We need a portable charging cable for people who have an electric car and a red three-phase socket in the garage, barn or workshop, but no wallbox. It lives in the boot, plugs into that socket and charges the car at 11 kW (400 V, 16 A a phase), all night, most nights, often out in the rain, from -25 to +40 °C. They should be able to turn the current down to 10 A or less and delay the start on the thing itself, no phone. It must cut off at 30 mA AC or 6 mA DC leakage, whatever the building has.

Both ends are fixed. Wall side is IEC 60309-2, 16 A, five poles, 6 h: shroud 56.1 mm outside, 48.8 inside, 37 deep, 5 mm pins and a 7 mm earth pin on a 26.5 mm circle. Car side is IEC 62196-2, Type 2: well 51.8 mm across with a flat 18.9 mm from the centre, 35.5 deep, for 6 mm power and earth pins and 3 mm signal pins. One hand pushes it into the car, so 100 N at most. It must reach at least 5 m from wall to car and weigh under 3.5 kg. Whatever lump the electronics make has to fit a boot-floor slot of 270 x 105 x 75 mm, open at its ends. Leads get yanked, so 80 N on either one mustn't shift anything.

I'm planning 20,000 a year at a factory cost of 95 euros or less. We're a plastics moulder with an assembly hall. We can't mould onto a finished cable, and assembly is hand work with ordinary screwdrivers, spanners and crimp tools.

---

**Heat, reach and weight are all in the copper**

Three phases at 400 V and 16 A give √3 × 400 × 16 = 11.1 kW, for a whole night. The leads set both the heat and the mass, so I size them first. With 2.5 mm² cores, three loaded conductors lose 3 × 16² × 0.0175 / 2.5 = 5.4 W per metre. With 1.5 mm² it is 9.0 W per metre, too much for a lead that people leave half coiled. With 4 mm² I add 5 × 1.5 mm² × 5.46 m × 8.9 g/cm³ = 0.36 kg of copper. My estimate for the whole product is 3.05 kg, 1.95 of it leads, so that would use most of the margin to 3.5 kg before any thicker insulation. I take 2.5 mm². The supply lead is 14 mm across. The vehicle lead also carries a 0.5 mm² pilot core and is 16 mm.

The electronics could sit in the plug, but the power board needs 160 x 83 mm, and all that would stand off a wall socket with the long lead hanging from it. In the car handle it would load the inlet, and nearly the whole lead would lie upstream of the leakage sensor. So it becomes a box in the line, with 0.91 m of lead towards the plug and 4.55 m towards the car, measured between anchorages. The short side is the one the box can't protect.

**Fitting the box into the boot slot**

The power board and the 112 x 50 mm control board side by side cover about 18,900 mm². At 83 mm wide that is a 227 mm board, and with the 79 mm that clamps and glands add at the ends it comes to 306 mm, too long for the slot. Stacked, it stays within 225 x 93 x 64.5 mm, or 239 mm long over the glands. The control board hangs under the cover, where the user needs keys, screen and lamps anyway.

Between the boards there are 34 mm. A modular four-pole contactor is about 60 mm deep, so I use four board relays with a 1.8 mm contact gap. All four live conductors pass a bought leakage sensor for 30 mA AC and 6 mA DC, and a latch in hardware drops the relays without waiting for the controller. The poles run at 7.5 mm pitch. Fault current from the car crosses no board copper: both earth cores are bolted lug on lug to a brass post.

The pilot signal tells the car its limit at 0.6 A per percent of duty, so 13.3, 16.7, 21.7 and 26.7% offer 8, 10, 13 and 16 A. One key sets the current and the other the delay. Both are the same silicone shape in two colours, from one tool. Each key's foot ring, squeezed under the cover, keeps water out of its opening.

I put the loss in the box at 9 W at most. With the bottom on the ground, about 0.058 m² of wall at about 8 W/m²K runs 9 / (0.058 × 8) = 19 K over the air. At +40 °C the walls then average 59 °C, and PC-ABS V0 softens near 90 °C. Hot spots at relays and terminals, and sun on the black cover, aren't in that sum. They have to be worked out before plain walls are settled. The rim has a 1.8 mm silicone cord in a groove. The cover's tongue leaves it 1.4 mm, a squeeze of 22%, and the rims meet to stop it there. Six stainless screws come from below, each with an O-ring.

**Holding a lead we can't mould onto**

Overmoulded ends would be the usual answer, but we have no press for them. Every lead end therefore gets a mechanical grip and a separate rubber seal or, at the handle, a tight TPE boot. I size the grips for 100 N, to have margin over the 80 N asked.

In the box and the handle, a glass-filled nylon bar presses the jacket 1.6 mm into a saddle. The cost target wants few tools, so I set the bosses under the 14 mm lead 1 mm lower relative to its axis. The same bar then fits all three places. At the box entries an M24 x 1.5 gland screw squeezes an EPDM ring by 0.8 mm and stops on its flange. Its hexagon stands clear of the wall for an open spanner.

The plug has no room for a bar across its neck. There a six-fingered collet bites the jacket, driven by the nut's cone, and a pull on the lead wedges it tighter. Its ring presses the same 14 mm seal as in the box.

**Two standard faces**

The plug's red PA6 shroud and grip screw together on M54 x 2 and trap a carrier with the pins. The pins are turned brass, nickel plated. A 5 mm pin has 19.6 mm², so 0.8 A/mm². Each has a 9.5 mm head with an M3 terminal screw, which suits hand assembly. Neighbouring heads stand 6.1 mm apart, with the carrier's sleeves and the ribs of a rear plate between them.

The car end has seven sockets in a glass-filled nylon nose, turned from phosphor bronze, slit into four fingers and silver plated. Their mouths lie 10 mm (earth), 13 (power), 18 (proximity) and 22 (pilot) under the rim, so earth makes first and the pilot breaks first. Power bores are 0.25 mm under the pin and signal bores 0.12 mm. More would hold better but cost push-in force. An O-ring on each socket, squeezed 20%, keeps water out of the handle. The car's own bolt locks into a window in the nose, so the handle needs no latch. A 680 ohm resistor between proximity and earth tells the car that the lead may carry 20 A, and the pilot holds it to 16 A.

The handle is two PC-ABS halves with 2.5 mm side walls, bedded in sealant and closed by seven screws. Its front wall is caught between the nose's shoulder and a retainer screwed on behind. A TPE cap grips the nose by six ribs and hangs on a zigzag tether.

**Making and assembling**

At 20,000 a year the solid plastic pieces earn their moulds. Entries, lock windows, the shroud's key and the plug grip's bead need slides. The entries are then tapped, and the other large internal threads need unscrewing tools. Bores, bosses and ribs mostly get 0.5 to 1° of draft. Seals and keys are pressed in rubber moulds, and the face panel is die cut from film. Screws, O-rings, relays, sensors, screen, switches and the earth post are bought. Both boards have to arrive soldered, as our hall's tools don't cover that.

Glands, seals, nut, collet, grip, boot and retainer go on the leads first. The power board goes in the base, then the leads are sealed, clamped and connected. The pins go into their carrier, are wired, and the plug is closed with thread lock. The sockets are crimped, pushed into the nose and retained, and the nose is laid in one handle half, the lead clamped and the other half screwed on. Last come the display, the gasket and the cover.

**Check against the brief**

- 11 kW: met electrically at 11.1 kW. Temperatures over a full night, also with the lead half coiled, are to be tested.
- 10 A or less, and delayed start: the hardware provides 8, 10, 13 and 16 A and the keys. To be tested with the firmware.
- Leakage cut-off: to be tested.
- Wall interface: 5 and 7 mm pins, 26.5 mm circle and 37 mm depth met as drawn. The shroud is drafted from 48.5 to 49.1 mm inside and 55.8 to 56.4 mm outside, so it is to be gauged.
- Car interface: the 35.5 mm depth is met as drawn. The well runs from 52.1 mm at the rim to 51.4 mm at its floor, and its flat from 19.05 to 18.7 mm off the centre. To be gauged.
- Push-in force: I estimate 50 to 90 N. To be tested.
- Reach: met, about 5.9 m against 5 m, from 0.91 + 4.55 m of lead and some 0.44 m of box, plug and handle.
- Mass: 3.05 kg by estimate as drawn. To be added up again with the sensing cores and with the walls and jackets that stand a car's wheel.
- Slot: met as drawn, within 239 x 93 x 64.5 mm. To be checked again if the wheel calls for thicker box walls.
- 80 N pull: anchorages are laid out for 100 N. To be tested.
- Rain and -25 to +40 °C: to be tested. The plug is the least sealed, aimed at IP44.
- 95 euros: not costed. Parts, moulds and hand work have to be added up before release. The shared clamp bar, seal, gland screw and key tool serve it, as do plain cut leads.

Two weak spots remain. On a socket much above 0.8 m the box hangs from its lead. That is at most 3.05 × 9.8 = 30 N, below the grips' 100 N, but it pulls all night, and neither creep in the grips nor the load on the wall socket is worked out. This stays open: the box needs an eye to hang it by, which isn't drawn. The thread-locked plug is not for the user to repair.

**Hot wall sockets and car wheels**

The plug has no temperature sensor, so a worn wall socket can overheat unnoticed. That need is missed. The plug must get sensing at its pins, wired to the box so that the relays drop in time. The sensors' place and insulation among the live heads, their input on the power board and the temperature that trips them have to be worked out. The extra cores may also take the supply lead past 14 mm. At 16 mm the vehicle lead's seal and saddle would serve, but the collet's tip would keep only 0.4 mm of wall inside the nut, so these two would have to be drawn anew, and the 15 mm hole in the plug's grip opened to 17 mm.

The cable isn't made to be driven over, though it lies where the car parks. That need is missed too. Box, plug, handle and leads must stand a car's wheel without baring live parts; the walls and jackets for that have to be worked out and tested, and may eat into the 0.45 kg left under the mass limit. The slot leaves the box 10.5 mm more height and 12 mm more width for them.

Neither change is in the model that follows yet, and both hold up its release.

design.py (build123d, millimetres) builds the pieces and their assembly, and ends with product, the parts list, where each made piece names the folder of its shop programs. Its other words: bodies: what moves as one, the first standing still; joins: how the copies of a body hold; joints: a tree, each at 0 in the pose drawn; holds_by: the pair that keeps a setting, or hand, or load; loose: taken away before the rest moves; stops: copies that meet at the end of a range; followers: pushed along until they touch; order: each copy with the way it comes from, and how far; show: about six seconds of the product at work; slings: cloth or cord fast to two bodies; yearly: how many are made in a year; spec: the ratings, loads, sizes and flows of such a product; tools: tool points with their payload; harnesses: wires and cables with their ends, holds and runs, cut to length. Part 1 of 2:

FILE: design.py
"""Portable three-phase EV charging cable, 16 A, 11 kW: CEE plug, control box and Type 2 connector."""
import math
from functools import cache

from build123d import *


UP = (Align.CENTER, Align.CENTER, Align.MIN)
DRAFT = 0.7  # of bores, bosses and ribs
SUPPLY_D, VEHICLE_D = 14, 16  # jackets of the leads
PILOT, CLEAR, BOSS_D = 2.35, 3.2, 6.2  # for 2.9 thread-forming screws

# Control box: x from the vehicle end to the supply end
BOX_L, BOX_W, BOX_H, BOX_R = 225, 93, 64.5, 29
BAND, BAND_X, BAND_TOP, BAND_R = 6, -86, 53.5, 4  # raised band: how proud, where it ends, its top and edges
SEAM, SHELL_DRAFT, FOOT_R, BROW_R = 45, 1.5, 11, 9
CROWN_ACROSS, CROWN_ALONG, CROWN_X = 110, 1600, 6  # radii of the cover's crown, and its highest place
WALL, RIM = 2.8, 4
GROOVE_W, GROOVE_H, TONGUE_W, TONGUE_H, GASKET_D = 2.2, 2.6, 1.5, 1.2, 1.8
CASE_SCREWS = [(x, s * y) for x, y in ((-94, 24), (10, 37), (94, 24)) for s in (-1, 1)]
CASE_SEAT = SEAM - 5  # under the heads of the case screws
CASE_RING_D, CASE_RING_H = 6.4, 0.9  # seat of each screw's O-ring
COVER_RIBS, RIB_T, RIB_Z = (-68, -46, 17, 45, 70), 1.6, 53.5
ENTRY_Z, ENTRY_D, ENTRY_SINK, GLAND_NOSE = 25, 31, 2, 9  # height of the leads; the recess round each gland, and how far this stands out of it
GLAND_AF, GLAND_HEX = 24, 8  # its hexagon stands clear of the wall for an open spanner
GLAND_M, GLAND_GRIP, GLAND_THREAD, GLAND_SEAT, GLAND_BORE = 24, 6, 8.5, 14, 17  # M24 x 1.5; depths from the recess
SEAL_D, SEAL_L, SEAL_SQUEEZE = 22, 6, 0.8
CLAMP_X, CLAMP_W, CLAMP_PITCH, CLAMP_ARCH, CLAMP_EAR, CLAMP_BACK = 88.5, 7, 23, 6, 4, 5
CLAMP_BITE, CLAMP_RIDGE = 1.6, 1  # the bar squeezes the jacket by a tenth
PANEL_X, PANEL_L, PANEL_W, PANEL_T, PANEL_Z = 4, 115, 45, 0.5, 59.5
PAD_Z, LENS_T = 57, 1.2  # underside of the cover's recess; flanges of window and light ring
RING_X, RING_IN, RING_OUT, RING_GAP, LAMP_R = -14, 5.4, 8.4, 3.4, 6.9
LAMP_ANGLES = (60, 180, 300)
KEY_PITCH, KEY_D, KEY_PROUD = 18, 11, 1.1
KEY_GAP, KEY_SQUEEZE, SWITCH_TRAVEL = 1, 0.8, 0.25  # room over the switch, of which the squeeze of the foot takes half
KEYS = {"Green key": RING_X - KEY_PITCH, "Blue key": RING_X + KEY_PITCH}
WINDOW_X, WINDOW_L, WINDOW_W = 31.5, 14, 31
BOARD_T, SWITCH_H = 1.6, 5
POWER_Z, POWER_L, POWER_W = 13, 160, 83
POWER_TOP = POWER_Z + BOARD_T
POWER_SCREWS = [(x, y) for x in (-74, 74) for y in (-35, 35)] + [(-3, -37), (23, 37)]
LANE, LANE_Y, TERMINAL_X = 7.5, 2.5, 52  # pitch and middle of the poles on the power board, and place of its terminals
LANES = {net: LANE_Y + LANE * (k - 1.5) for k, net in enumerate(("N", "L1", "L2", "L3"))}
SENSORS = {"Leakage sensor": (36, ["N", "L1", "L2", "L3"], 22), "Current sensor": (13, ["L1", "L2", "L3"], 18)}  # x, poles and height
STAPLE, SENSOR_PINS = 9, 24  # half the span of their primary conductors; y of their signal pins
EARTH_POST, POST_AF, POST_L, LUG_T, WASHER_T = (11, -22), 7, 25, 0.8, 0.9  # both earth cores are bolted on it, lug on lug
POST_TOP = POWER_TOP + POST_L
LINK_NETS = ["+12V", "PE", "HOLD", "PHASES", "NEUTRAL", "WELD", "V_N", "CP", "V_L1", "NTC", "V_L2", "V_L3", "TRIP", "TEST", "CT3", "CT2", "CT1", "VREF"]  # between the boards
CONTROL_Z, CONTROL_L, CONTROL_W = 49, 112, 50
CONTROL_TOP = CONTROL_Z + BOARD_T
CONTROL_SCREWS = [(x, y) for x in (*KEYS.values(), 52) for y in (-14, 14)]  # a pair close beside each key

# Supply plug, IEC 60309-2, 16 A, 5 poles, 6 h: z from the mouth, key and earth toward +y
SHROUD_D, SHROUD_BORE, SHROUD_L, PIN_CIRCLE, PIN_D, EARTH_D = 56.1, 48.8, 37, 26.5, 5, 7
CEE_KEY_W, CEE_KEY_H, CEE_KEY_L, CEE_KEY_Z = 6, 3, 11, 9
FLANGE_D, COLLAR_D, GRIP_Z, BEAD_Z, BEAD_D, NUT_Z, NUT_L, NUT_D = 65, 58.4, 48, 107, 47, 111, 27, 37
NUT_AF, NUT_HEX = 41, 4  # the nut's hexagon, which is tightened on the bead
GRIP_M, NUT_M, NECK_END = 54, 30, 127  # M54 x 2 and M30 x 1.5
CARRIER_D, GRIP_BORE = 51.5, 47.6  # the carrier passes the crests of the shroud's thread
PIN_TIP, PIN_NOSE, HEAD_Z, HEAD_END, HEAD_D = 0.5, 2, 40, 56, 9.5  # the pins' terminal heads
WIRE_BORE, WIRE_DEPTH, TERMINAL_Z, TERMINAL_OUT, PLATE_T = 3.5, 10, 51.5, 6.5, 3.5
POLES = {net: 90 - 72 * k for k, net in enumerate(("PE", "L1", "L2", "L3", "N"))}

# Vehicle nose, IEC 62196-2, Type 2 female: z from the rim, flat toward +y
WELL_D, WELL_FLAT, WELL_DEPTH, TUBE_Z = 51.8, 18.9, 35.5, 8
NOSE_WALL, SHOULDER_Z, SPIGOT, COLLAR_Z, COLLAR_END, NOSE_END, RETAINER_T, BARREL_END = 4, 38.5, 0.8, 42, 47, 49, 3, 60
POWER = dict(tube=13.8, pin=6, mouth=13, body=8, bore=5.75, relief=6.4, slit=24, collar=10.2, root=8, cord=1.5, barrel=4, wire=2.4, hole=4.8)
SIGNAL = dict(tube=9.3, pin=3, mouth=22, body=4.5, bore=2.88, slit=18, collar=6.4, root=5, cord=1, barrel=2.8, wire=1.2, hole=3.6)
EARTH, PROXIMITY = {**POWER, "mouth": 10, "hole": 6}, {**SIGNAL, "mouth": 18, "slit": 22}  # earth makes first, the pilot last
WAYS = {"PE": (EARTH, (0, 0)), "L1": (POWER, (-16, 0)), "L2": (POWER, (-8, -13.9)), "L3": (POWER, (8, -13.9)), "N": (POWER, (16, 0)),
        "CP": (SIGNAL, (8, 11.2)), "PP": (PROXIMITY, (-8, 11.2))}
SLIT_W, CRIMP_DEPTH, RESISTOR_L, LOCK_Z = 0.6, 7, 14, 18
LOCK_WINDOWS = {0: WELL_D / 2, 90: WELL_FLAT, 180: WELL_D / 2}  # for the car's locking bolt, at the sides or on top
RETAINER_SCREWS = [(-19.5, -11.5), (19.5, -11.5), (0, 15.5)]
CAP_WALL, CAP_END, CAP_DISH, CAP_NICK = 3, -2.7, 0.5, 35  # the end is dished inside a rim, which is nicked at that angle
CAP_PLAY, CAP_GRIP = 0.15, 0.5  # round the nose, where the air gets out; squeeze of the six ribs
NOSE_CORD, NOSE_SEAT, NOSE_SEAT_L = 2, 1.55, 2.4  # the nose gasket, and height and length of its rebate in the handle

# Handle: x from the nose's rim, belly toward +y, halves parted at z = 0
HANDLE_X, FRONT_WALL, TAIL_WALL = SHOULDER_Z + 0.05, 4, 3  # end walls
HANDLE_WALL, SPINE_X, SPINE_Y, SPINE_R = 2.5, 78, -7, 200
HEAD_ROWS = [(37, 0, 30.5, 33, 33), (50, 0, 30.5, 33, 33), (63, 0, 30.5, 33, 33), (76, 0, 30, 32, 32), (89, -2.5, 27.5, 26, 27)]  # x, y, back, belly, height
GRIP_START, GRIP_STEP, TAIL = 7, 3.9, 41.6  # degrees along the spine: first row, row to row, end face
GRIP_ROWS = [(22, 16, 21), (19, 22.5, 18), (18, 14, 16.5), (17.5, 20, 16), (17.5, 13, 16), (17.5, 20, 16.5), (17.5, 14.5, 17), (18.5, 22.5, 19), (19, 22.5, 19.5),
             (16.5, 17, 17)]  # back, belly, height: the belly's waves are the finger scallops
SADDLE, HANDLE_SEAT = 38, 4  # place of the cable clamp on the spine; distance of the screws' heads from the parting
BOOT_NECK, BOOT_D, BOOT_TIP, BOOT_L = 22, 26, 22, 27
TETHER_T, TETHER_W, TETHER_X, LUG_Y = 1.8, 5, 70, 36
TETHER_BENDS = [(32, LUG_Y), (34, 48), (22, 62), (38, 67), (42, 81), (57, 75), (71, 79)]

PLUG_AT = Pos(-101, 300, 31.5) * Rot(Z=34.5) * Rot(Y=-1.5) * Rot(X=40) * Plane.YZ.location
HANDLE_AT = Pos(253, 156.5, 32.3) * Rot(Z=88) * Rot(Y=-3.9) * Rot(X=-31)
NOSE_IN_HANDLE = Plane((0, 0, 0), x_dir=(0, 0, 1), z_dir=(1, 0, 0)).location
NOSE_AT = HANDLE_AT * NOSE_IN_HANDLE
TETHER_AT = HANDLE_AT * Pos(Y=LUG_Y - 2) * Rot(X=12.2) * Pos(Y=2 - LUG_Y)
SUPPLY_WAY = [(187, 20, 23), (274, 66, 14), (345, 134, 8), (388, 226, 7), (387, 331, 11), (314, 404, 19), (211, 420, 27), (115, 402, 33)]
VEHICLE_WAY = [(-209, 16, 15), (-295, 60, 8), (-332, 153, 8), (-331, 251, 8), (-295, 344, 8), (-233, 420, 8), (-151, 476, 8), (-55, 501, 8), (41, 481, 8),
               (118, 419, 8), (162, 330, 8), (159, 231, 8), (112, 144, 8), (34, 84, 8), (-63, 66, 8), (-158, 93, 8), (-222, 169, 8), (-244, 265, 8),
               (-222, 362, 8), (-160, 439, 8), (-69, 476, 8), (28, 458, 8), (102, 393, 8), (130, 299, 8), (107, 202, 8), (38, 131, 8), (-57, 106, 8),
               (-153, 132, 8), (-212, 210, 8), (-212, 309, 8), (-165, 396, 8), (-81, 448, 8), (16, 435, 8), (83, 364, 8), (90, 265, 8), (45, 178, 8),
               (-47, 143, 8), (-137, 181, 9), (-189, 265, 17), (-181, 363, 24), (-129, 447, 25), (-44, 498, 25), (54, 502, 16), (147, 468, 10)]


def lean(height, angle=DRAFT):
    return abs(height) * math.tan(math.radians(angle))


def turned(*points):
    """A solid of revolution about z, from (diameter, z) points."""
    with BuildPart() as part:
        with BuildSketch(Plane.XZ):
            Polygon(*[(d / 2, z) for d, z in points], align=None)
        revolve(axis=Axis.Z)
    return part.part


def post(d, tip, root):
    """A drafted boss or core pin: d across at z = tip, wider at z = root."""
    return turned((0, tip), (d, tip), (d + 2 * lean(root - tip), root), (0, root))


# ---- Control box

def plan(inset, band):
    """Outline of the box's body, or of its band, at the seam."""
    grow = BAND if band else 0
    with BuildSketch() as outline:
        with Locations(((grow - BAND) / 2, 0)):
            RectangleRounded(BOX_L - BAND + grow - 2 * inset, BOX_W - 2 * (BAND - grow + inset), BOX_R + grow - inset)
    return outline.sketch


def end_band(band, inset, draft):
    """Ends the band near the vehicle end, with a rounded edge."""
    with BuildPart() as part:
        add(band)
        split(bisect_by=Plane(Pos(BAND_X + inset, 0, SEAM) * Rot(Y=draft) * Plane.YZ.location))
        if inset < BAND_R:
            fillet([e for e in part.faces().sort_by(Axis.X)[0].edges() if abs(e.center().Z - SEAM) > 0.1], BAND_R - inset)
    return part.part


def band_plan(inset):
    with BuildSketch() as outline:
        add(plan(inset, True))
        with Locations((-BOX_L / 4, 0)):
            Rectangle(BOX_L / 2, BOX_W - 2 * inset)
    return outline.sketch


@cache
def seam_line(inset):
    """The area inside a line that follows the seam at that inset."""
    with BuildSketch() as area:
        add(band_plan(0))
        split(bisect_by=Plane.YZ.offset(BAND_X))
        fillet(area.vertices().group_by(Axis.X)[0], BAND_R)
        add(plan(0, False))
        offset(amount=-inset)
    return area.sketch


def seam_strip(width, z, height):
    with BuildPart() as strip:
        with BuildSketch(Plane.XY.offset(z)):
            add(seam_line((RIM - width) / 2))
            add(seam_line((RIM + width) / 2), mode=Mode.SUBTRACT)
        extrude(amount=height)
    return strip.part


def tub(inside):
    inset, floor, draft = (RIM, WALL, 0.6) if inside else (0, 0, SHELL_DRAFT)
    solids = []
    for outline, depth in ((plan(inset, False), SEAM - floor), (band_plan(inset), SEAM - floor - 1)):
        with BuildPart() as part:
            extrude(Pos(Z=SEAM) * outline, -depth, taper=draft)
            fillet(part.faces().sort_by(Axis.Z)[0].edges(), FOOT_R - floor)
        solids.append(part.part)
    return solids[0] + end_band(solids[1], inset, -DRAFT)


def dome(inset):
    with BuildPart() as band:
        extrude(Pos(Z=SEAM) * band_plan(inset), BAND_TOP - SEAM - inset, taper=SHELL_DRAFT)
        fillet(band.faces().sort_by(Axis.Z)[-1].edges(), BAND_R + 1 - inset)
    with BuildPart() as part:
        extrude(Pos(Z=SEAM) * plan(inset, False), BOX_H - SEAM + 1, taper=SHELL_DRAFT)
        with BuildSketch(Plane.YZ.offset(CROWN_X)):  # the crown is the top of a large torus
            with Locations((0, BOX_H + CROWN_ACROSS - 2 * CROWN_ALONG)):
                Circle(CROWN_ACROSS - inset)
        revolve(axis=Axis((CROWN_X, 0, BOX_H - CROWN_ALONG), (0, 1, 0)), mode=Mode.INTERSECT)
        fillet(part.faces().sort_by(Axis.Z)[-1].edges(), BROW_R - inset)
        add(end_band(band.part, inset, DRAFT))
    return part.part


def entry(side):
    """Frame of a cable entry: origin on the floor of its recess, z into the box, y up. side: 1 supply, -1 vehicle."""
    return Plane((side * (BOX_L / 2 - ENTRY_SINK), 0, ENTRY_Z), x_dir=(0, -side, 0), z_dir=(-side, 0, 0)).location


def clamp_seat(d):
    """Height of the clamp bar's ears over the axis of a lead d across."""
    return d / 2 - CLAMP_BITE - CLAMP_ARCH


def cradle(d, depth):
    """Two bosses and a saddle rib for a lead that runs along x through the origin."""
    top = clamp_seat(d)
    with BuildPart() as part:
        with BuildSketch(Plane.XY.offset(top)):
            Rectangle(1.8, CLAMP_PITCH)
        extrude(amount=-depth, taper=-0.5)
        Cylinder(d / 2 + 0.1, CLAMP_W, rotation=(0, 90, 0), mode=Mode.SUBTRACT)
        with GridLocations(0, CLAMP_PITCH, 1, 2):
            add(post(BOSS_D, top, top - depth))
            add(post(PILOT, top - 10, top), mode=Mode.SUBTRACT)
    return part.part


LEADS = {1: SUPPLY_D, -1: VEHICLE_D}


@cache
def make_base():
    with BuildPart() as room:
        add(tub(True))
        for side, d in LEADS.items():
            add(entry(side) * gland_housing(), mode=Mode.SUBTRACT)
            add(Pos(side * CLAMP_X, 0, ENTRY_Z) * cradle(d, ENTRY_Z - 1), mode=Mode.SUBTRACT)
            with BuildSketch(Plane.XY.offset(ENTRY_Z + clamp_seat(d) - 1)):  # ribs lead a pull from the clamp's bosses into the gland housing
                with Locations(*[(side * (CLAMP_X + 4.8), s * CLAMP_PITCH / 2) for s in (-1, 1)]):
                    Rectangle(4.6, 1.8)
            extrude(amount=-ENTRY_Z, taper=-0.5, mode=Mode.SUBTRACT)
        with Locations(*CASE_SCREWS):
            add(post(11.6, SEAM, 0), mode=Mode.SUBTRACT)
        with BuildSketch(Plane.XY.offset(SEAM)):  # ties the middle posts to the walls
            with Locations(*[(x, y + math.copysign(5, y)) for x, y in CASE_SCREWS[2:4]]):
                Rectangle(9, 6)
        extrude(amount=-SEAM, taper=-DRAFT, mode=Mode.SUBTRACT)
        with Locations(*POWER_SCREWS):
            add(post(BOSS_D, POWER_Z, 0), mode=Mode.SUBTRACT)
        with Locations(*[(side * (TERMINAL_X - 3), LANE_Y) for side in LEADS]):  # props under the terminals
            add(post(3, POWER_Z, 0), mode=Mode.SUBTRACT)
    with BuildPart() as base:
        add(tub(False))
        add(room.part, mode=Mode.SUBTRACT)
        add(seam_strip(GROOVE_W, SEAM - GROOVE_H, GROOVE_H), mode=Mode.SUBTRACT)
        with Locations(*CASE_SCREWS):  # screw well, and the seat of its O-ring
            add(post(7.2, CASE_SEAT, -1), mode=Mode.SUBTRACT)
            add(turned((0, CASE_SEAT), (3.8, CASE_SEAT), (3.9, SEAM - CASE_RING_H), (CASE_RING_D, SEAM - CASE_RING_H), (CASE_RING_D, SEAM), (0, SEAM)), mode=Mode.SUBTRACT)
        with Locations(*POWER_SCREWS):
            add(post(PILOT, WALL + 1, POWER_Z), mode=Mode.SUBTRACT)
        for side in LEADS:
            add(entry(side) * gland_bore(), mode=Mode.SUBTRACT)
            with BuildSketch(Plane.XY.offset(-1)):  # cores the gland housing out from below
                with Locations((side * (BOX_L / 2 - ENTRY_SINK - GLAND_SEAT / 2 - 1.2), 0)):
                    RectangleRounded(GLAND_SEAT - 3, GLAND_M + 0.6, 1)
            pocket = extrude(amount=ENTRY_Z - 6, taper=DRAFT, mode=Mode.PRIVATE)
            add(pocket - entry(side) * Cylinder(GLAND_M / 2 + WALL, 4 * GLAND_SEAT, mode=Mode.PRIVATE), mode=Mode.SUBTRACT)
    return base.part


def gland_housing():
    """An arch that stands on the floor, in the frame of an entry."""
    with BuildPart() as housing:
        with BuildSketch():
            Circle(GLAND_M / 2 + WALL)
            Trapezoid(GLAND_M + 2 * (WALL + lean(ENTRY_Z)), ENTRY_Z, 90 - DRAFT, align=(Align.CENTER, Align.MAX))
        extrude(amount=GLAND_SEAT + 3)
        split(bisect_by=Plane(Pos(Z=GLAND_SEAT + 2) * Rot(X=-DRAFT)), keep=Keep.BOTTOM)
    return housing.part


def gland_bore():
    """Recess, M24 x 1.5 thread, seat of the seal and hole for the lead."""
    return turned((0, -5), (ENTRY_D + 1, -5), (ENTRY_D, 0), (GLAND_M, 0), (GLAND_M, GLAND_THREAD), (GLAND_M - 1.5, GLAND_THREAD), (SEAL_D + 0.1, GLAND_SEAT),
                  (GLAND_BORE, GLAND_SEAT), (GLAND_BORE - 0.1, GLAND_SEAT + 3), (0, GLAND_SEAT + 3))


@cache
def make_cover():
    with BuildPart() as room:
        add(dome(WALL))
        with BuildSketch(Plane.XY.offset(PAD_Z)):
            with Locations((PANEL_X, 0)):
                RectangleRounded(PANEL_L + 4, PANEL_W + 4, 3)
        extrude(amount=BOX_H - PAD_Z, taper=-30, mode=Mode.SUBTRACT)
        with Locations(*CASE_SCREWS):
            add(post(9, SEAM, BOX_H), mode=Mode.SUBTRACT)
        with BuildSketch(Plane.XY.offset(RIB_Z)):
            with Locations(*[(x, 0) for x in COVER_RIBS]):
                Rectangle(RIB_T, BOX_W)
        extrude(amount=BOX_H - RIB_Z, taper=-0.5, mode=Mode.SUBTRACT)
        with Locations(*CONTROL_SCREWS):
            add(post(5.8, CONTROL_TOP, BOX_H), mode=Mode.SUBTRACT)
    with BuildPart() as cover:
        add(dome(0))
        add(room.part, mode=Mode.SUBTRACT)
        add(seam_strip(TONGUE_W, SEAM - TONGUE_H, TONGUE_H))
        with BuildSketch(Plane.XY.offset(PANEL_Z)):
            with Locations((PANEL_X, 0)):
                RectangleRounded(PANEL_L + 0.4, PANEL_W + 0.4, 1.7)
        extrude(amount=BOX_H - PANEL_Z + 1, taper=-30, mode=Mode.SUBTRACT)
        for grow, depth in ((2.1, LENS_T), (0.3, PANEL_Z - PAD_Z)):  # ledges and openings of window and light ring
            with BuildSketch(Plane.XY.offset(PANEL_Z)):
                with Locations((WINDOW_X, 0)):
                    RectangleRounded(WINDOW_L + 2 * grow, WINDOW_W + 2 * grow, 1 + grow)
                with Locations((RING_X, 0)):
                    Circle(RING_OUT + grow)
            extrude(amount=-depth, mode=Mode.SUBTRACT)
        with Locations(*[(x, 0, PAD_Z) for x in KEYS.values()]):
            Cylinder(KEY_D / 2 + 0.3, BOX_H - PAD_Z, align=UP, mode=Mode.SUBTRACT)
        add([Pos(x, y) * post(2.7, SEAM + (12 if abs(y) < 30 else 9), SEAM) for x, y in CASE_SCREWS], mode=Mode.SUBTRACT)
        with Locations(*CONTROL_SCREWS):
            add(post(PILOT, PAD_Z + 0.8, CONTROL_TOP), mode=Mode.SUBTRACT)
    return cover.part


def cord_ring(outline, d):
    path = outline.face().outer_wire()
    with BuildPart() as ring:
        with BuildSketch(Plane(path @ 0, z_dir=path % 0)):
            Circle(d / 2)
        sweep(path=path)
    return ring.part


def make_gasket():
    return cord_ring(seam_line(RIM / 2), GASKET_D)


def ring_segments(grow=0):
    with BuildSketch() as segments:
        Circle(RING_OUT + grow)
        Circle(RING_IN - grow, mode=Mode.SUBTRACT)
        with PolarLocations(RING_OUT, 3, start_angle=LAMP_ANGLES[0] + 60):
            Rectangle(2 * RING_OUT, RING_GAP - 2 * grow, mode=Mode.SUBTRACT)
        fillet(segments.vertices(), 0.6 + grow)
    return segments.sketch


def make_face_panel():
    with BuildPart() as panel:
        with BuildSketch():
            with Locations((PANEL_X, 0)):
                RectangleRounded(PANEL_L, PANEL_W, 1.5)
            with Locations((WINDOW_X, 0)):
                RectangleRounded(WINDOW_L + 0.3, WINDOW_W + 0.3, 1.15, mode=Mode.SUBTRACT)
            with Locations(*[(x, 0) for x in KEYS.values()]):
                Circle(KEY_D / 2 + 0.3, mode=Mode.SUBTRACT)
            add(Pos(RING_X, 0) * ring_segments(0.15), mode=Mode.SUBTRACT)
        extrude(amount=PANEL_T)
    return panel.part


def make_window():
    with BuildPart() as window:
        with BuildSketch():
            RectangleRounded(WINDOW_L + 4, WINDOW_W + 4, 3)
        extrude(amount=-LENS_T)
        with BuildSketch():
            RectangleRounded(WINDOW_L, WINDOW_W, 1)
        extrude(amount=PANEL_T)
    return window.part


def make_light_ring():
    with BuildPart() as ring:
        with BuildSketch():
            Circle(RING_OUT + 2)
        extrude(amount=-LENS_T)
        extrude(ring_segments(), PANEL_T)
        with PolarLocations(LAMP_R, 3, start_angle=LAMP_ANGLES[0]):  # light pipes down to the lamps
            add(post(2, CONTROL_TOP + 2.5 - PANEL_Z, -LENS_T))
    return ring.part


def make_key():
    """A silicone button on a conical web, drawn free; its foot ring seals between board and cover. z = 0 is the board's top."""
    pad, under, top = PAD_Z - CONTROL_TOP, SWITCH_H + KEY_GAP, PANEL_Z + PANEL_T + KEY_PROUD - CONTROL_TOP
    with BuildPart() as key:
        with BuildSketch(Plane.XZ):  # foot and web
            Polygon((0, under), (5, under), (7, under - 2.5), (7, 0), (9, 0), (9, pad), (8.7, pad + KEY_SQUEEZE), (7.7, pad + KEY_SQUEEZE), (7.4, pad),
                    (7.4, under - 1.7), (7, under - 1.7), (KEY_D / 2, under + 0.2), (KEY_D / 2, top), (0, top), align=None)
        revolve(axis=Axis.Z)
        fillet(key.faces().sort_by(Axis.Z)[-1].edges(), 0.6)
    return key.part


def make_switch_body():
    with BuildPart() as body:
        Box(6, 6, 3.5, align=UP)
        with GridLocations(7.4, 4.5, 2, 2):
            Box(1.6, 0.7, 0.3, align=UP)
        with Locations((0, 0, 2.7 - SWITCH_TRAVEL)):
            Cylinder(1.85, 2, align=UP, mode=Mode.SUBTRACT)
    return body.part


def make_switch_button():
    return turned((0, 2.7), (3.5, 2.7), (3.5, SWITCH_H), (0, SWITCH_H))


def make_screen():
    with BuildPart() as screen:
        Box(WINDOW_L + 5, WINDOW_W + 5, 5, align=UP)
    return screen.part


def make_sensor(poles, height):
    """A cased core, sold with a copper staple through it for each pole."""
    start = LANES[poles[0]] - 3
    with BuildPart() as sensor:
        with Locations((0, start)):
            Box(2 * STAPLE - 3, SENSOR_PINS + 2 - start, height, align=(Align.CENTER, Align.MIN, Align.MIN))
        fillet(sensor.edges().filter_by(Axis.X).group_by(Axis.Z)[-1], 6)
        for pole in poles:
            with BuildLine(Plane.XZ.offset(-LANES[pole])):
                FilletPolyline((-STAPLE, -3), (-STAPLE, height / 2), (STAPLE, height / 2), (STAPLE, -3), radius=1.5)
            with BuildSketch(Pos(-STAPLE, LANES[pole], -3)):
                Circle(0.9)
            sweep()
    return sensor.part


def make_earth_post():
    with BuildPart() as standoff:
        with BuildSketch():
            RegularPolygon(POST_AF / 2, 6, major_radius=False)
            Circle(2, mode=Mode.SUBTRACT)
        extrude(amount=POST_L)
    return standoff.part


def make_power_board():
    with BuildPart() as board:
        with BuildSketch():
            RectangleRounded(POWER_L, POWER_W, 8)
            with Locations(*[(x, y + math.copysign(10, y)) for x, y in CASE_SCREWS[2:4]]):
                SlotCenterToCenter(20, 14, rotation=90, mode=Mode.SUBTRACT)
            with Locations(*POWER_SCREWS):
                Circle(CLEAR / 2, mode=Mode.SUBTRACT)
            with Locations(*[(x + end, LANES[pole]) for x, poles, _ in SENSORS.values() for pole in poles for end in (-STAPLE, STAPLE)]):
                Circle(1, mode=Mode.SUBTRACT)
            with Locations(EARTH_POST):
                Circle(4.3 / 2, mode=Mode.SUBTRACT)
        extrude(amount=BOARD_T)
    return board.part


def make_control_board():
    with BuildPart() as board:
        with BuildSketch():
            with Locations((PANEL_X, 0)):
                RectangleRounded(CONTROL_L, CONTROL_W, 3)
            with Locations(*CONTROL_SCREWS):
                Circle(CLEAR / 2, mode=Mode.SUBTRACT)
        extrude(amount=BOARD_T)
    return board.part


def make_gland_screw():
    """Presses the seal into its seat; z = 0 is the floor of the recess."""
    tip = GLAND_SEAT - SEAL_L + SEAL_SQUEEZE
    with BuildPart() as screw:
        with BuildSketch():
            RegularPolygon(GLAND_AF / 2, 6, major_radius=False)
            fillet(vertices(), 1)
        extrude(amount=-GLAND_HEX, taper=0.5)
        chamfer(screw.faces().sort_by(Axis.Z)[0].edges(), 0.4)
        add(turned((0, -1.2), (ENTRY_D - 2, -1.2), (ENTRY_D - 2, 0), (GLAND_M, 0), (GLAND_M, GLAND_GRIP), (SEAL_D - 0.2, GLAND_GRIP + 0.6), (SEAL_D - 0.3, tip), (0, tip)))
        add(turned((0, -GLAND_NOSE), (GLAND_BORE + 3, -GLAND_NOSE), (GLAND_BORE + 5, -GLAND_HEX), (0, -GLAND_HEX)))
        add(post(GLAND_BORE - 0.3, tip, -GLAND_NOSE), mode=Mode.SUBTRACT)
    return screw.part


def make_lead_seal(d):
    """Drawn free and fitted with silicone grease: it is squeezed along the lead until it fills its seat, and its lip onto the jacket."""
    return turned((d + 1, 0), (SEAL_D - 1, 0), (SEAL_D, 1), (SEAL_D, SEAL_L - 1), (SEAL_D - 1, SEAL_L), (d + 1, SEAL_L), (d - 0.4, SEAL_L / 2))


def make_supply_seal():
    return make_lead_seal(SUPPLY_D)


def make_vehicle_seal():
    return make_lead_seal(VEHICLE_D)


def make_clamp_bar():
    with BuildPart() as bar:
        with BuildSketch(Plane.YZ):
            with Locations((0, CLAMP_ARCH - VEHICLE_D / 2)):
                Circle(VEHICLE_D / 2 + CLAMP_BACK)
            split(bisect_by=Plane.XZ, keep=Keep.BOTTOM)
            Rectangle(CLAMP_PITCH + CLAMP_W, CLAMP_EAR, align=(Align.CENTER, Align.MIN))
            with Locations((0, CLAMP_ARCH - VEHICLE_D / 2)):
                Circle(VEHICLE_D / 2, mode=Mode.SUBTRACT)
        extrude(amount=CLAMP_W, both=True)
        with BuildSketch():
            SlotCenterToCenter(CLAMP_PITCH, CLAMP_W, rotation=90)
        extrude(amount=2 * CLAMP_ARCH, taper=1, mode=Mode.INTERSECT)
        with Locations((0, 0, CLAMP_ARCH - VEHICLE_D / 2 + CLAMP_RIDGE)):  # leaves a ridge on each side of the saddle
            Cylinder(VEHICLE_D / 2, 3.4, rotation=(0, 90, 0), mode=Mode.SUBTRACT)
        with GridLocations(0, CLAMP_PITCH, 1, 2):
            add(turned((0, 0), (CLEAR, 0), (CLEAR + 0.1, CLAMP_EAR), (5.8, CLAMP_EAR), (6, 2 * CLAMP_ARCH), (0, 2 * CLAMP_ARCH)), mode=Mode.SUBTRACT)
    return bar.part


# ---- Supply plug

def pole(net):
    """Frame of a pin: x points outward."""
    return Rot(Z=POLES[net]) * Pos(X=PIN_CIRCLE / 2)


def make_shroud():
    taper, front, seat = lean(SHROUD_L, 0.5), SHROUD_L + 0.5, CARRIER_D + 0.3
    with BuildPart() as shroud:
        add(turned((seat, SHROUD_L), (SHROUD_BORE - taper, SHROUD_L), (SHROUD_BORE + taper, 0.6), (SHROUD_BORE + 1.5, 0), (SHROUD_D - 1.5, 0), (SHROUD_D - taper, 0.6),
                   (SHROUD_D + taper, front), (FLANGE_D - 1, front), (FLANGE_D, front + 1), (FLANGE_D, HEAD_Z + 1), (COLLAR_D, HEAD_Z + 1), (COLLAR_D - 0.4, GRIP_Z),
                   (GRIP_M, GRIP_Z), (GRIP_M, HEAD_Z - 0.5), (seat, HEAD_Z - 0.5)))
        with BuildSketch(Plane.XZ.offset(-SHROUD_D / 2 - CEE_KEY_H)):  # key
            with Locations((0, CEE_KEY_Z)):
                RectangleRounded(CEE_KEY_W - 0.1, CEE_KEY_L, 1.5)
        extrude(amount=CEE_KEY_H + 1, taper=-1)
        with BuildSketch(Plane.XY.offset(HEAD_Z + 1)):  # nib over the key; and the lug for the socket's lid
            with Locations((0, FLANGE_D / 2 - 1), (0, -FLANGE_D / 2)):
                RectangleRounded(9, 5, 1)
        extrude(amount=front - HEAD_Z - 1, taper=1)
        with Locations((0, seat / 2, SHROUD_L)):  # keys the carrier at 6 h
            Box(4, 3, HEAD_Z - SHROUD_L - 0.5, align=UP)
    return shroud.part


def make_pin(d=PIN_D):
    with BuildPart() as pin:
        add(turned((0, PIN_TIP), (d, PIN_TIP), (d, HEAD_Z), (HEAD_D, HEAD_Z), (HEAD_D, HEAD_END), (0, HEAD_END)))
        fillet(pin.faces().sort_by(Axis.Z)[0].edges(), PIN_NOSE)
        with Locations((0, 0, HEAD_END)):
            Hole(WIRE_BORE / 2, WIRE_DEPTH)
        with Locations(Plane.YZ * Pos(0, TERMINAL_Z)):  # M3 for the terminal screw
            Cylinder(1.5, HEAD_D, align=UP, mode=Mode.SUBTRACT)
    return pin.part


def make_earth_pin():
    return make_pin(EARTH_D)


def make_pin_carrier():
    """The black floor of the shroud."""
    with BuildPart() as sleeve:  # slotted for the terminal screw's head
        add(post(HEAD_D + 3.4, HEAD_END, HEAD_Z))
        add(post(HEAD_D + 0.2, HEAD_Z, HEAD_END), mode=Mode.SUBTRACT)
        with BuildSketch(Plane.XY.offset(HEAD_Z)):
            Rectangle(HEAD_D, 6, align=(Align.MIN, Align.CENTER))
        extrude(amount=HEAD_END - HEAD_Z, taper=-DRAFT, mode=Mode.SUBTRACT)
    with BuildPart() as carrier:
        with BuildSketch(Plane.XY.offset(SHROUD_L)):
            Circle(CARRIER_D / 2)
            with Locations((0, CARRIER_D / 2)):
                Rectangle(4.3, 3.1, mode=Mode.SUBTRACT)
            for net in POLES:
                with Locations(pole(net)):
                    Circle((EARTH_D if net == "PE" else PIN_D) / 2 + 0.08, mode=Mode.SUBTRACT)
        extrude(amount=HEAD_Z - SHROUD_L)
        add([pole(net) * sleeve.part for net in POLES])
        add(post(BOSS_D, HEAD_END, HEAD_Z))
        add(post(PILOT - 0.1, HEAD_END - 12, HEAD_END), mode=Mode.SUBTRACT)
    return carrier.part


def make_pin_plate():
    """Screwed on behind the pins' heads; the cores pass its holes. Its ribs stand between the carrier's sleeves: they key it, and part the poles."""
    with BuildPart() as plate:
        with BuildSketch(Plane.XY.offset(HEAD_END)):
            Circle(PIN_CIRCLE / 2 + 6.5)
            Circle(CLEAR / 2, mode=Mode.SUBTRACT)
            with PolarLocations(PIN_CIRCLE / 2, 5, start_angle=POLES["PE"]):
                Circle(3, mode=Mode.SUBTRACT)
        extrude(amount=PLATE_T)
        with BuildSketch(Plane.XY.offset(HEAD_END)):
            with PolarLocations(PIN_CIRCLE / 2 - 1.5, 5, start_angle=POLES["PE"] + 36):
                Rectangle(14, 2.2)
        extrude(amount=-3, taper=1)
    return plate.part


COLLET_Z, COLLET_END, COLLET_RING = BEAD_Z + 3 + SEAL_L - SEAL_SQUEEZE, NUT_Z + NUT_L - 1, 5


def collet_lugs(play):
    """Six lugs on the collet, or their grooves in the grip's neck, whose floors stop the seal's squeeze."""
    with BuildSketch(Plane.XY.offset(COLLET_Z)) as lugs:
        with PolarLocations(SEAL_D / 2, 6):
            Rectangle(4, 5 + 2 * play)
        Circle(SEAL_D / 2 + 1.3 + play, mode=Mode.INTERSECT)
    return lugs.sketch


def make_plug_grip():
    seat = BEAD_Z + 3
    with BuildPart() as grip:  # threads and seat of the seal
        add(turned((GRIP_BORE, HEAD_Z), (GRIP_M, HEAD_Z), (GRIP_M, GRIP_Z), (55, GRIP_Z), (52.5, 62), (BEAD_D - 4, BEAD_Z), (BEAD_D, BEAD_Z), (BEAD_D, NUT_Z),
                   (NUT_M, NUT_Z), (NUT_M, NECK_END), (SEAL_D + 0.5, NECK_END), (SEAL_D + 0.1, seat), (SUPPLY_D + 1, seat),
                   (SUPPLY_D + 1, BEAD_Z + 0.5), (BEAD_D - 9, BEAD_Z + 0.5), (GRIP_BORE - 0.6, 62)))
        fillet([e for e in grip.edges().filter_by(GeomType.CIRCLE) if abs(2 * e.radius - BEAD_D) < 0.1], 1.5)
        extrude(collet_lugs(0.1), NECK_END - COLLET_Z, taper=-DRAFT, mode=Mode.SUBTRACT)
    return grip.part


def collet_bore():
    """It narrows in two sharp steps, which face against a pull on the lead."""
    first, second = SUPPLY_D - CLAMP_BITE / 2, SUPPLY_D - CLAMP_BITE
    return turned((0, COLLET_Z), (SUPPLY_D + 3, COLLET_Z), (SUPPLY_D + 2.6, COLLET_END - 8), (SUPPLY_D + 0.2, COLLET_END - 5), (first + 0.1, COLLET_END - 5),
                  (first, COLLET_END - 3), (second + 0.1, COLLET_END - 3), (second, COLLET_END - 1), (0, COLLET_END - 1))


def make_collet():
    """The lead spreads its six fingers as it is threaded; the nut's cone drives their teeth back into the jacket."""
    with BuildPart() as collet:
        add(turned((0, COLLET_Z), (SEAL_D - 0.2, COLLET_Z), (SEAL_D - 0.4, COLLET_Z + COLLET_RING), (20, COLLET_END - 3), (17, COLLET_END), (SUPPLY_D + 0.2, COLLET_END),
                   (SUPPLY_D - CLAMP_BITE, COLLET_END - 1), (0, COLLET_END - 1)))
        extrude(collet_lugs(0), COLLET_RING, taper=DRAFT)
        add(collet_bore(), mode=Mode.SUBTRACT)
        with BuildSketch(Plane.XY.offset(COLLET_Z + COLLET_RING)):
            with PolarLocations(SUPPLY_D / 2 + 1, 6, start_angle=30):
                Rectangle(10, 1.4)
        extrude(amount=COLLET_END - COLLET_Z, taper=-1, mode=Mode.SUBTRACT)
    return collet.part


def make_plug_nut():
    end = NUT_Z + NUT_L
    with BuildPart() as nut:
        add(turned((NUT_M, NUT_Z), (NUT_D, NUT_Z), (NUT_D - 1, end), (17, end), (17, COLLET_END), (20, COLLET_END - 3), (NUT_M - 2, COLLET_END - 3), (NUT_M, COLLET_END - 4)))
        fillet(nut.faces().sort_by(Axis.Z)[-1].outer_wire().edges(), 4)
        with BuildSketch(Plane.XY.offset(NUT_Z)):
            RegularPolygon(NUT_AF / 2, 6, major_radius=False, rotation=30)
            fillet(vertices(), 1.5)
        extrude(amount=NUT_HEX, taper=DRAFT)
        with Locations((0, 0, NUT_Z)):
            Cylinder(NUT_M / 2, NUT_HEX, align=UP, mode=Mode.SUBTRACT)
    return nut.part


# ---- Vehicle connector

def flatted(grow, z, rise=0):
    """The outline of the well at height z, grown by so much, and its flat by rise more."""
    with BuildSketch(Plane.XY.offset(z)) as outline:
        Circle(WELL_D / 2 + grow)
        with Locations((0, WELL_FLAT + grow + rise)):
            Rectangle(2 * WELL_D, WELL_D, align=(Align.CENTER, Align.MIN), mode=Mode.SUBTRACT)
        fillet(outline.vertices().group_by(Axis.Y)[-1], 3 + grow)
    return outline.sketch


def flatted_prism(grow, z, to, taper=0.6, rise=0):
    """That outline drawn from z to another height, where it is smaller."""
    with BuildPart() as prism:
        extrude(flatted(grow, z, rise), to - z, taper=taper)
    return prism.part


def make_nose():
    with BuildPart() as nose:
        add(flatted_prism(NOSE_WALL + 0.2, SHOULDER_Z, 0))
        chamfer(nose.faces().sort_by(Axis.Z)[0].edges(), 0.8)
        add(flatted_prism(SPIGOT, SHOULDER_Z, NOSE_END))
        add(flatted_prism(0.15, 0, WELL_DEPTH), mode=Mode.SUBTRACT)
        add(flatted_prism(SPIGOT - 2.4, NOSE_END, SHOULDER_Z), mode=Mode.SUBTRACT)
        with Locations(*RETAINER_SCREWS):
            add(post(5.8, NOSE_END, SHOULDER_Z))
        for size, place in WAYS.values():  # each bore ends in a lead-in for its O-ring
            tube, bore, lip, collar = size["tube"], size["body"] + 0.6, size["mouth"] - 0.5, size["collar"]
            with Locations(place):
                add(turned((0, TUBE_Z), (tube - 1.2, TUBE_Z), (tube - 0.3, TUBE_Z + 0.5), (tube + 0.3, WELL_DEPTH), (tube + 0.3, SHOULDER_Z), (tube, NOSE_END), (0, NOSE_END)))
                add(turned((0, TUBE_Z), (size["pin"] + 1.4, TUBE_Z), (size["pin"] + 0.7, TUBE_Z + 0.5), (size["pin"] + 0.4, lip), (bore, lip), (bore + 2 * lean(COLLAR_Z - lip, 0.6), COLLAR_Z),
                           (collar + 0.15, COLLAR_Z), (collar + 0.25, COLLAR_END + 0.4), (collar + 1.1, NOSE_END), (0, NOSE_END)), mode=Mode.SUBTRACT)
        with Locations(*RETAINER_SCREWS):
            add(post(PILOT - 0.05, SHOULDER_Z - 0.5, NOSE_END), mode=Mode.SUBTRACT)
        add([lock_window(angle) for angle in LOCK_WINDOWS], mode=Mode.SUBTRACT)
    return nose.part


def lock_window(angle, depth=2 * NOSE_WALL):
    with BuildPart() as window:
        with BuildSketch(Plane.YZ.offset(LOCK_WINDOWS[angle] - 1)):
            with Locations((0, LOCK_Z)):
                RectangleRounded(7, 5, 0.8)
        extrude(amount=depth, taper=-2)
    return window.part.rotate(Axis.Z, angle)


def socket_groove(size):
    return [(COLLAR_Z + COLLAR_END) / 2 + s * 2 * size["cord"] / 3 for s in (-1, 1)]


def socket_bore(size):
    """(diameter, z) from the mouth to the floor. The large sockets are relieved behind their contact band."""
    mouth, bore, relief, floor = size["mouth"], size["bore"], size.get("relief"), size["mouth"] + size["slit"] + 1.5
    behind = [(bore, mouth + 3), (relief, mouth + 4.5), (relief, floor - 2), (bore, floor - 1.5)] if relief else []
    return [(bore + 0.8, mouth), (bore, mouth + 0.4), *behind, (bore, floor)]


def make_socket(size=POWER):
    """Four sprung fingers, a collar with an O-ring groove, and a barrel that is crimped on the wire."""
    mouth, body, collar, root, groove, bore = size["mouth"], size["body"], size["collar"], size["root"], socket_groove(size), socket_bore(size)
    with BuildPart() as socket:
        add(turned(*bore[::-1], (body, mouth), (body, COLLAR_Z), (collar, COLLAR_Z), (collar, groove[0]), (root, groove[0]), (root, groove[1]), (collar, groove[1]),
                   (collar, COLLAR_END), (size["barrel"], COLLAR_END), (size["barrel"], BARREL_END), (0, BARREL_END), (0, bore[-1][1] + 0.3 * size["bore"])))
        with Locations((0, 0, BARREL_END)):
            Hole(size["wire"] / 2, CRIMP_DEPTH)
        with Locations((0, 0, mouth)):
            Box(collar, SLIT_W, size["slit"], align=UP, mode=Mode.SUBTRACT)
            Box(SLIT_W, collar, size["slit"], align=UP, mode=Mode.SUBTRACT)
    return socket.part


def make_earth_socket():
    return make_socket(EARTH)


def make_signal_socket():
    return make_socket(SIGNAL)


def make_proximity_socket():
    return make_socket(PROXIMITY)


def make_retainer():
    """Threaded on the cores before the sockets are crimped on; the earth core shares its hole with the coding resistor's lead."""
    rim, back = HANDLE_X + FRONT_WALL + 0.35, NOSE_END + RETAINER_T
    with BuildPart() as retainer:  # its rim and the nose's shoulder hold the handle's front wall between them
        add(flatted_prism(SPIGOT + 2.1, rim, back))
        add(flatted_prism(SPIGOT + 0.2, rim, NOSE_END), mode=Mode.SUBTRACT)
        for size, place in WAYS.values():  # spigots enter the nose's bores, hold the collars and part the poles
            with Locations(place):
                add(post(size["collar"] - 0.2, COLLAR_END, NOSE_END))
                add(post(size["hole"], COLLAR_END, back), mode=Mode.SUBTRACT)
        with Locations(*[(x, y, NOSE_END) for x, y in RETAINER_SCREWS]):
            Cylinder(CLEAR / 2, RETAINER_T, align=UP, mode=Mode.SUBTRACT)
    return retainer.part


def make_nose_gasket():
    """Lies on the nose's spigot; the handle's halves squeeze it as they close."""
    return cord_ring(flatted(SPIGOT + NOSE_SEAT / 2, 0), NOSE_CORD)


def make_resistor():
    """680 ohm in a sleeve. Its short tail is crimped in the barrel of PP, which ends at z = 0; its flexible lead goes to PE."""
    tail = PROXIMITY["wire"]
    return turned((0, 1 - CRIMP_DEPTH), (tail, 1 - CRIMP_DEPTH), (tail, 1), (3.2, 1), (3.2, RESISTOR_L), (0, RESISTOR_L))


def spine(angle):
    """Frame on the grip's centre line: x toward the tail, y toward the belly."""
    return Pos(SPINE_X, SPINE_Y + SPINE_R) * Rot(Z=angle) * Pos(Y=-SPINE_R)


HANDLE_SCREWS = [Pos(60, -24.5), Pos(60, 26), *(spine(a) * Pos(Y=y) for a, y in ((9, -14), (11, 14.5), (26.5, 13), (35, 15), (35, -13)))]


def halved(rows):
    """The rows, with one more on the smooth curve between each two."""
    beyond = lambda end, inner: [2 * a - b for a, b in zip(end, inner)]
    padded, out = [beyond(*rows[:2]), *rows, beyond(rows[-1], rows[-2])], []
    for k, row in enumerate(rows[:-1]):
        out += [row, [(9 * (b + c) - a - d) / 16 for a, b, c, d in zip(*padded[k:k + 4])]]
    return out + rows[-1:]


def lofted(rings):
    return Solid.make_loft([Wire([Edge.make_spline(ring, periodic=True, parameters=list(range(len(ring) + 1)))]) for ring in rings])


@cache
def handle_body(inset):
    """One side of the handle, lofted through oval sections, less inset square to its skin."""
    rows = [(x, y, 0, *rest) for x, y, *rest in HEAD_ROWS]
    for k, rest in enumerate(GRIP_ROWS):
        angle = GRIP_START + k * GRIP_STEP
        rows.append((spine(angle).position.X, spine(angle).position.Y, angle, *rest))
    turns = [math.radians(30 * k - 90) for k in range(12)]
    rings = [[Vector(x, y) + Vector(0, (belly if math.cos(t) > 0 else back) * math.cos(t), height * math.sin(t)).rotate(Axis.Z, angle) for t in turns]
             for x, y, angle, back, belly, height in halved(rows)]
    skin = lofted(rings).faces().sort_by(SortBy.AREA)[-1]
    normals = [[skin.normal_at(point) for point in ring] for ring in rings]
    for k in (0, -1):  # the end sections stay flat
        axis = Vector(1, 0).rotate(Axis.Z, rows[k][2])
        normals[k] = [(n - axis * n.dot(axis)) / (1 - n.dot(axis) ** 2) for n in normals[k]]
    with BuildPart() as body:
        add(lofted([[point - n * inset for point, n in zip(*pair)] for pair in zip(rings, normals)]))
        split(bisect_by=Plane.XY)
    return body.part


def handle_end(tail, inset=0):
    """The drafted plane of an end face; its normal points into the handle."""
    place = spine(TAIL) * Rot(Z=180) if tail else Pos(HANDLE_X)
    return Plane(place * Pos(X=inset) * Rot(Y=0.6) * Plane.YZ.location)


def handle_lap(outer, inner, height):
    """The lip of one half, or its rebate in the other: a strip of the parting between two insets."""
    parting = lambda inset: handle_body(inset).faces().sort_by(Axis.Z)[0]
    with BuildPart() as lap:
        extrude(parting(outer), height, dir=(0, 0, 1))
        extrude(parting(inner), height, dir=(0, 0, 1), mode=Mode.SUBTRACT)
        split(bisect_by=handle_end(False, FRONT_WALL + 0.8 - height / 4))
        split(bisect_by=handle_end(True, TAIL_WALL + 0.8 - height / 4))
    return lap.part


def tether_slot():
    with BuildPart() as slot:
        with Locations((TETHER_X, HEAD_ROWS[2][3])):
            Box(TETHER_T + 0.1, 7, TETHER_W + 0.8)
    return slot.part


def tether_pocket():
    """Walls the tether's cross head off from the contacts' room."""
    with BuildPart() as walls:
        for x, width, depth, taper, mode in ((-1.5, 13.5, 7.6, -DRAFT, Mode.ADD), (0, 7.2, 5.9, DRAFT, Mode.SUBTRACT)):
            with BuildSketch():
                with Locations((TETHER_X + x, HEAD_ROWS[2][3])):
                    Rectangle(width, 2 * depth)
            extrude(amount=20, taper=taper, mode=mode)
    return walls.part


@cache
def handle_shell(lower):
    """A half, z up from the parting. The lower one is mirrored from it."""
    with BuildPart() as room:
        add(handle_body(HANDLE_WALL))
        split(bisect_by=handle_end(False, FRONT_WALL))
        split(bisect_by=handle_end(True, TAIL_WALL))
        with Locations(*HANDLE_SCREWS):
            add(post(9 if lower else BOSS_D, 0, 30), mode=Mode.SUBTRACT)
        add(tether_pocket(), mode=Mode.SUBTRACT)
        if lower:
            add(spine(SADDLE) * Rot(X=180) * cradle(VEHICLE_D, 22), mode=Mode.SUBTRACT)
    with BuildPart() as shell:
        add(handle_body(0))
        split(bisect_by=handle_end(False))
        split(bisect_by=handle_end(True))
        add(room.part, mode=Mode.SUBTRACT)
        if lower:  # the top of the cradle stands over the parting
            add(split(spine(SADDLE) * Rot(X=180) * cradle(VEHICLE_D, 22), Plane.XY, keep=Keep.BOTTOM, mode=Mode.PRIVATE))
            add(handle_lap(1.35, HANDLE_WALL - 0.15, -1.2))
        else:
            add(handle_lap(1.15, HANDLE_WALL + 0.3, 1.4), mode=Mode.SUBTRACT)
        for grow, depth in ((0.15, FRONT_WALL + 0.6), (NOSE_SEAT, NOSE_SEAT_L)):  # opening for the nose, and rebate for its gasket
            add(NOSE_IN_HANDLE * flatted_prism(SPIGOT + grow, HANDLE_X - 1, HANDLE_X + depth, 0), mode=Mode.SUBTRACT)
        add(spine(TAIL) * Cylinder(BOOT_NECK / 2, 7, rotation=(0, 90, 0), mode=Mode.PRIVATE), mode=Mode.SUBTRACT)
        add(tether_slot(), mode=Mode.SUBTRACT)
        if lower:
            with Locations(*HANDLE_SCREWS):
                add(post(5.9, HANDLE_SEAT, 35), mode=Mode.SUBTRACT)
                add(post(CLEAR, HANDLE_SEAT, 0), mode=Mode.SUBTRACT)
        else:
            add([place * post(PILOT - 0.1, 13 if place.position.X < SPINE_X else 9.7, 0) for place in HANDLE_SCREWS], mode=Mode.SUBTRACT)
    return shell.part


def make_handle_top():
    return handle_shell(False)


def make_handle_bottom():
    return handle_shell(True).mirror(Plane.XY)


def boot_bore(beyond=0):
    return post(VEHICLE_D - 0.8, BOOT_L, -6 - beyond)

def make_boot():
    """Drawn free: the halves squeeze its neck, and its tip is stretched over the jacket. z = 0 at the handle's tail."""
    with BuildPart() as boot:
        add(turned((0, -5.5), (BOOT_D - 1, -5.5), (BOOT_D - 1, -3.2), (BOOT_NECK + 1, -3.2), (BOOT_NECK + 1, 0), (BOOT_D, 0), (BOOT_TIP, BOOT_L), (0, BOOT_L)))
        for z in range(5, BOOT_L - 2, 5):
            root = BOOT_D - (BOOT_D - BOOT_TIP) * z / BOOT_L - 2.4
            add(turned((root, z - 0.6), (BOOT_D, z - 1), (BOOT_D, z + 1), (root, z + 0.6)), mode=Mode.SUBTRACT)
        add(boot_bore(), mode=Mode.SUBTRACT)
    return boot.part


def make_cap():
    nose = NOSE_WALL + 0.2
    with BuildPart() as room:
        add(flatted_prism(nose + CAP_PLAY, SHOULDER_Z, 0))
        with BuildSketch(Plane.XY.offset(SHOULDER_Z)):
            with PolarLocations(WELL_D / 2, 6):
                Rectangle(WELL_D / 3, 2.5)
        extrude(amount=-SHOULDER_Z, taper=-0.5, mode=Mode.SUBTRACT)
        add(flatted_prism(nose - CAP_GRIP, SHOULDER_Z, 0))
    with BuildPart() as cap:
        add(flatted_prism(NOSE_WALL + CAP_WALL + 0.6, SHOULDER_Z, CAP_END, 1.8, rise=3.5))
        fillet(cap.faces().sort_by(Axis.Z)[0].edges(), 2.5)
        add(flatted_prism(1.5, CAP_END, CAP_END + CAP_DISH, 30, rise=3.5), mode=Mode.SUBTRACT)
        with BuildSketch(Plane.XY.offset(CAP_END)):
            with PolarLocations(WELL_D / 2 + 4, 1, start_angle=CAP_NICK):
                Rectangle(8, 10)
        extrude(amount=2 * CAP_DISH, taper=10, mode=Mode.SUBTRACT)
        with BuildSketch(Plane.XY.offset(SHOULDER_Z)):  # thumb tab, and the eye for the tether
            with Locations((0, WELL_FLAT + 13)):
                RectangleRounded(13, 15, 5)
            with Locations((0, 1 - LUG_Y)):
                RectangleRounded(TETHER_W + 5, 9, 2)
            with Locations((0, -LUG_Y)):
                Rectangle(TETHER_W + 0.8, TETHER_T + 0.4, mode=Mode.SUBTRACT)
        extrude(amount=-3)
        add(room.part, mode=Mode.SUBTRACT)
    return cap.part


def make_tether():
    """A zigzag strap in the handle's frame; a barb holds it in the cap's eye, a cross head in the handle."""
    belly = HEAD_ROWS[2][3] - HANDLE_WALL - 0.3
    with BuildPart() as tether:
        with BuildSketch():
            with BuildLine():
                FilletPolyline((SHOULDER_Z, LUG_Y), *TETHER_BENDS, (TETHER_X, LUG_Y + 2), (TETHER_X, belly), radius=1.4)
            trace(line_width=TETHER_T)
            Polygon((SHOULDER_Z, LUG_Y - 1.7), (SHOULDER_Z + 3, LUG_Y - 0.6), (SHOULDER_Z + 3, LUG_Y + 0.6), (SHOULDER_Z, LUG_Y + 1.7), align=None)
            with Locations((TETHER_X, belly - 1)):
                Rectangle(6, 2)
        extrude(amount=TETHER_W / 2, both=True)
    return tether.part


# ---- Standard parts

def make_screw(d, length):
    """Pan-head screw; z = 0 is under the head."""
    return turned((0, -length), (0.2 * d, -length), (d, 0.8 * d - length), (d, 0), (1.9 * d, 0), (1.9 * d, 0.48 * d), (1.25 * d, 0.83 * d), (0, 0.83 * d))


def make_machine_screw(d, length, head, height):
    """ISO 7045; z = 0 is under the head."""
    return turned((0, -length), (0.77 * d, -length), (d, 0.12 * d - length), (d, 0), (head, 0), (head, 0.45 * height), (0.6 * head, height), (0, height))


def make_spring_washer():
    """DIN 127 B, M4, pressed flat."""
    return turned((4.4, 0), (7.6, 0), (7.6, WASHER_T), (4.4, WASHER_T))


def make_o_ring(bore, cord):
    with BuildPart() as ring:
        Torus((bore + cord) / 2, cord / 2)
    return ring.part


FLIP = Rot(X=180)
CLAMPS = [Pos(side * CLAMP_X, 0, ENTRY_Z + clamp_seat(d)) for side, d in LEADS.items()] + [HANDLE_AT * spine(SADDLE) * Pos(Z=clamp_seat(VEHICLE_D))]
POST_ENDS = [Pos(*EARTH_POST, POWER_Z) * FLIP, Pos(*EARTH_POST, POST_TOP + 2 * LUG_T)]

if __name__ == "__main__":
    short_screw, long_screw, case_screw = make_screw(2.9, 9.5), make_screw(2.9, 13), make_screw(3.5, 13)
    key, switch, button, gland, bar, supply_seal = make_key(), make_switch_body(), make_switch_button(), make_gland_screw(), make_clamp_bar(), make_supply_seal()
    pin, terminal_screw, socket = make_pin(), make_machine_screw(3, 6, 5.6, 2.4), make_socket()
    case_ring, power_ring, signal_ring = make_o_ring(3.5, 1.2), make_o_ring(POWER["root"], POWER["cord"]), make_o_ring(SIGNAL["root"], SIGNAL["cord"])
    board_screw, earth_screw, washer = make_screw(2.9, 8), make_machine_screw(4, 8, 8, 3.1), make_spring_washer()
    seats, groove = {net: NOSE_AT * Pos(place) for net, (_, place) in WAYS.items()}, Pos(Z=(COLLAR_Z + COLLAR_END) / 2)
    assembly = Compound(children=[
        Pos() * make_base(),  # Base-1
        Pos() * make_cover(),  # Cover-1
        Pos(Z=SEAM - (GROOVE_H + TONGUE_H) / 2) * make_gasket(),  # Gasket-1
        *[Pos(x, y, CASE_SEAT) * FLIP * case_screw for x, y in CASE_SCREWS],  # Case screw
        *[Pos(x, y, SEAM - CASE_RING_H / 2) * case_ring for x, y in CASE_SCREWS],  # Screw ring
        Pos(Z=PANEL_Z) * make_face_panel(),  # Face panel-1
        Pos(WINDOW_X, 0, PANEL_Z) * make_window(),  # Window-1
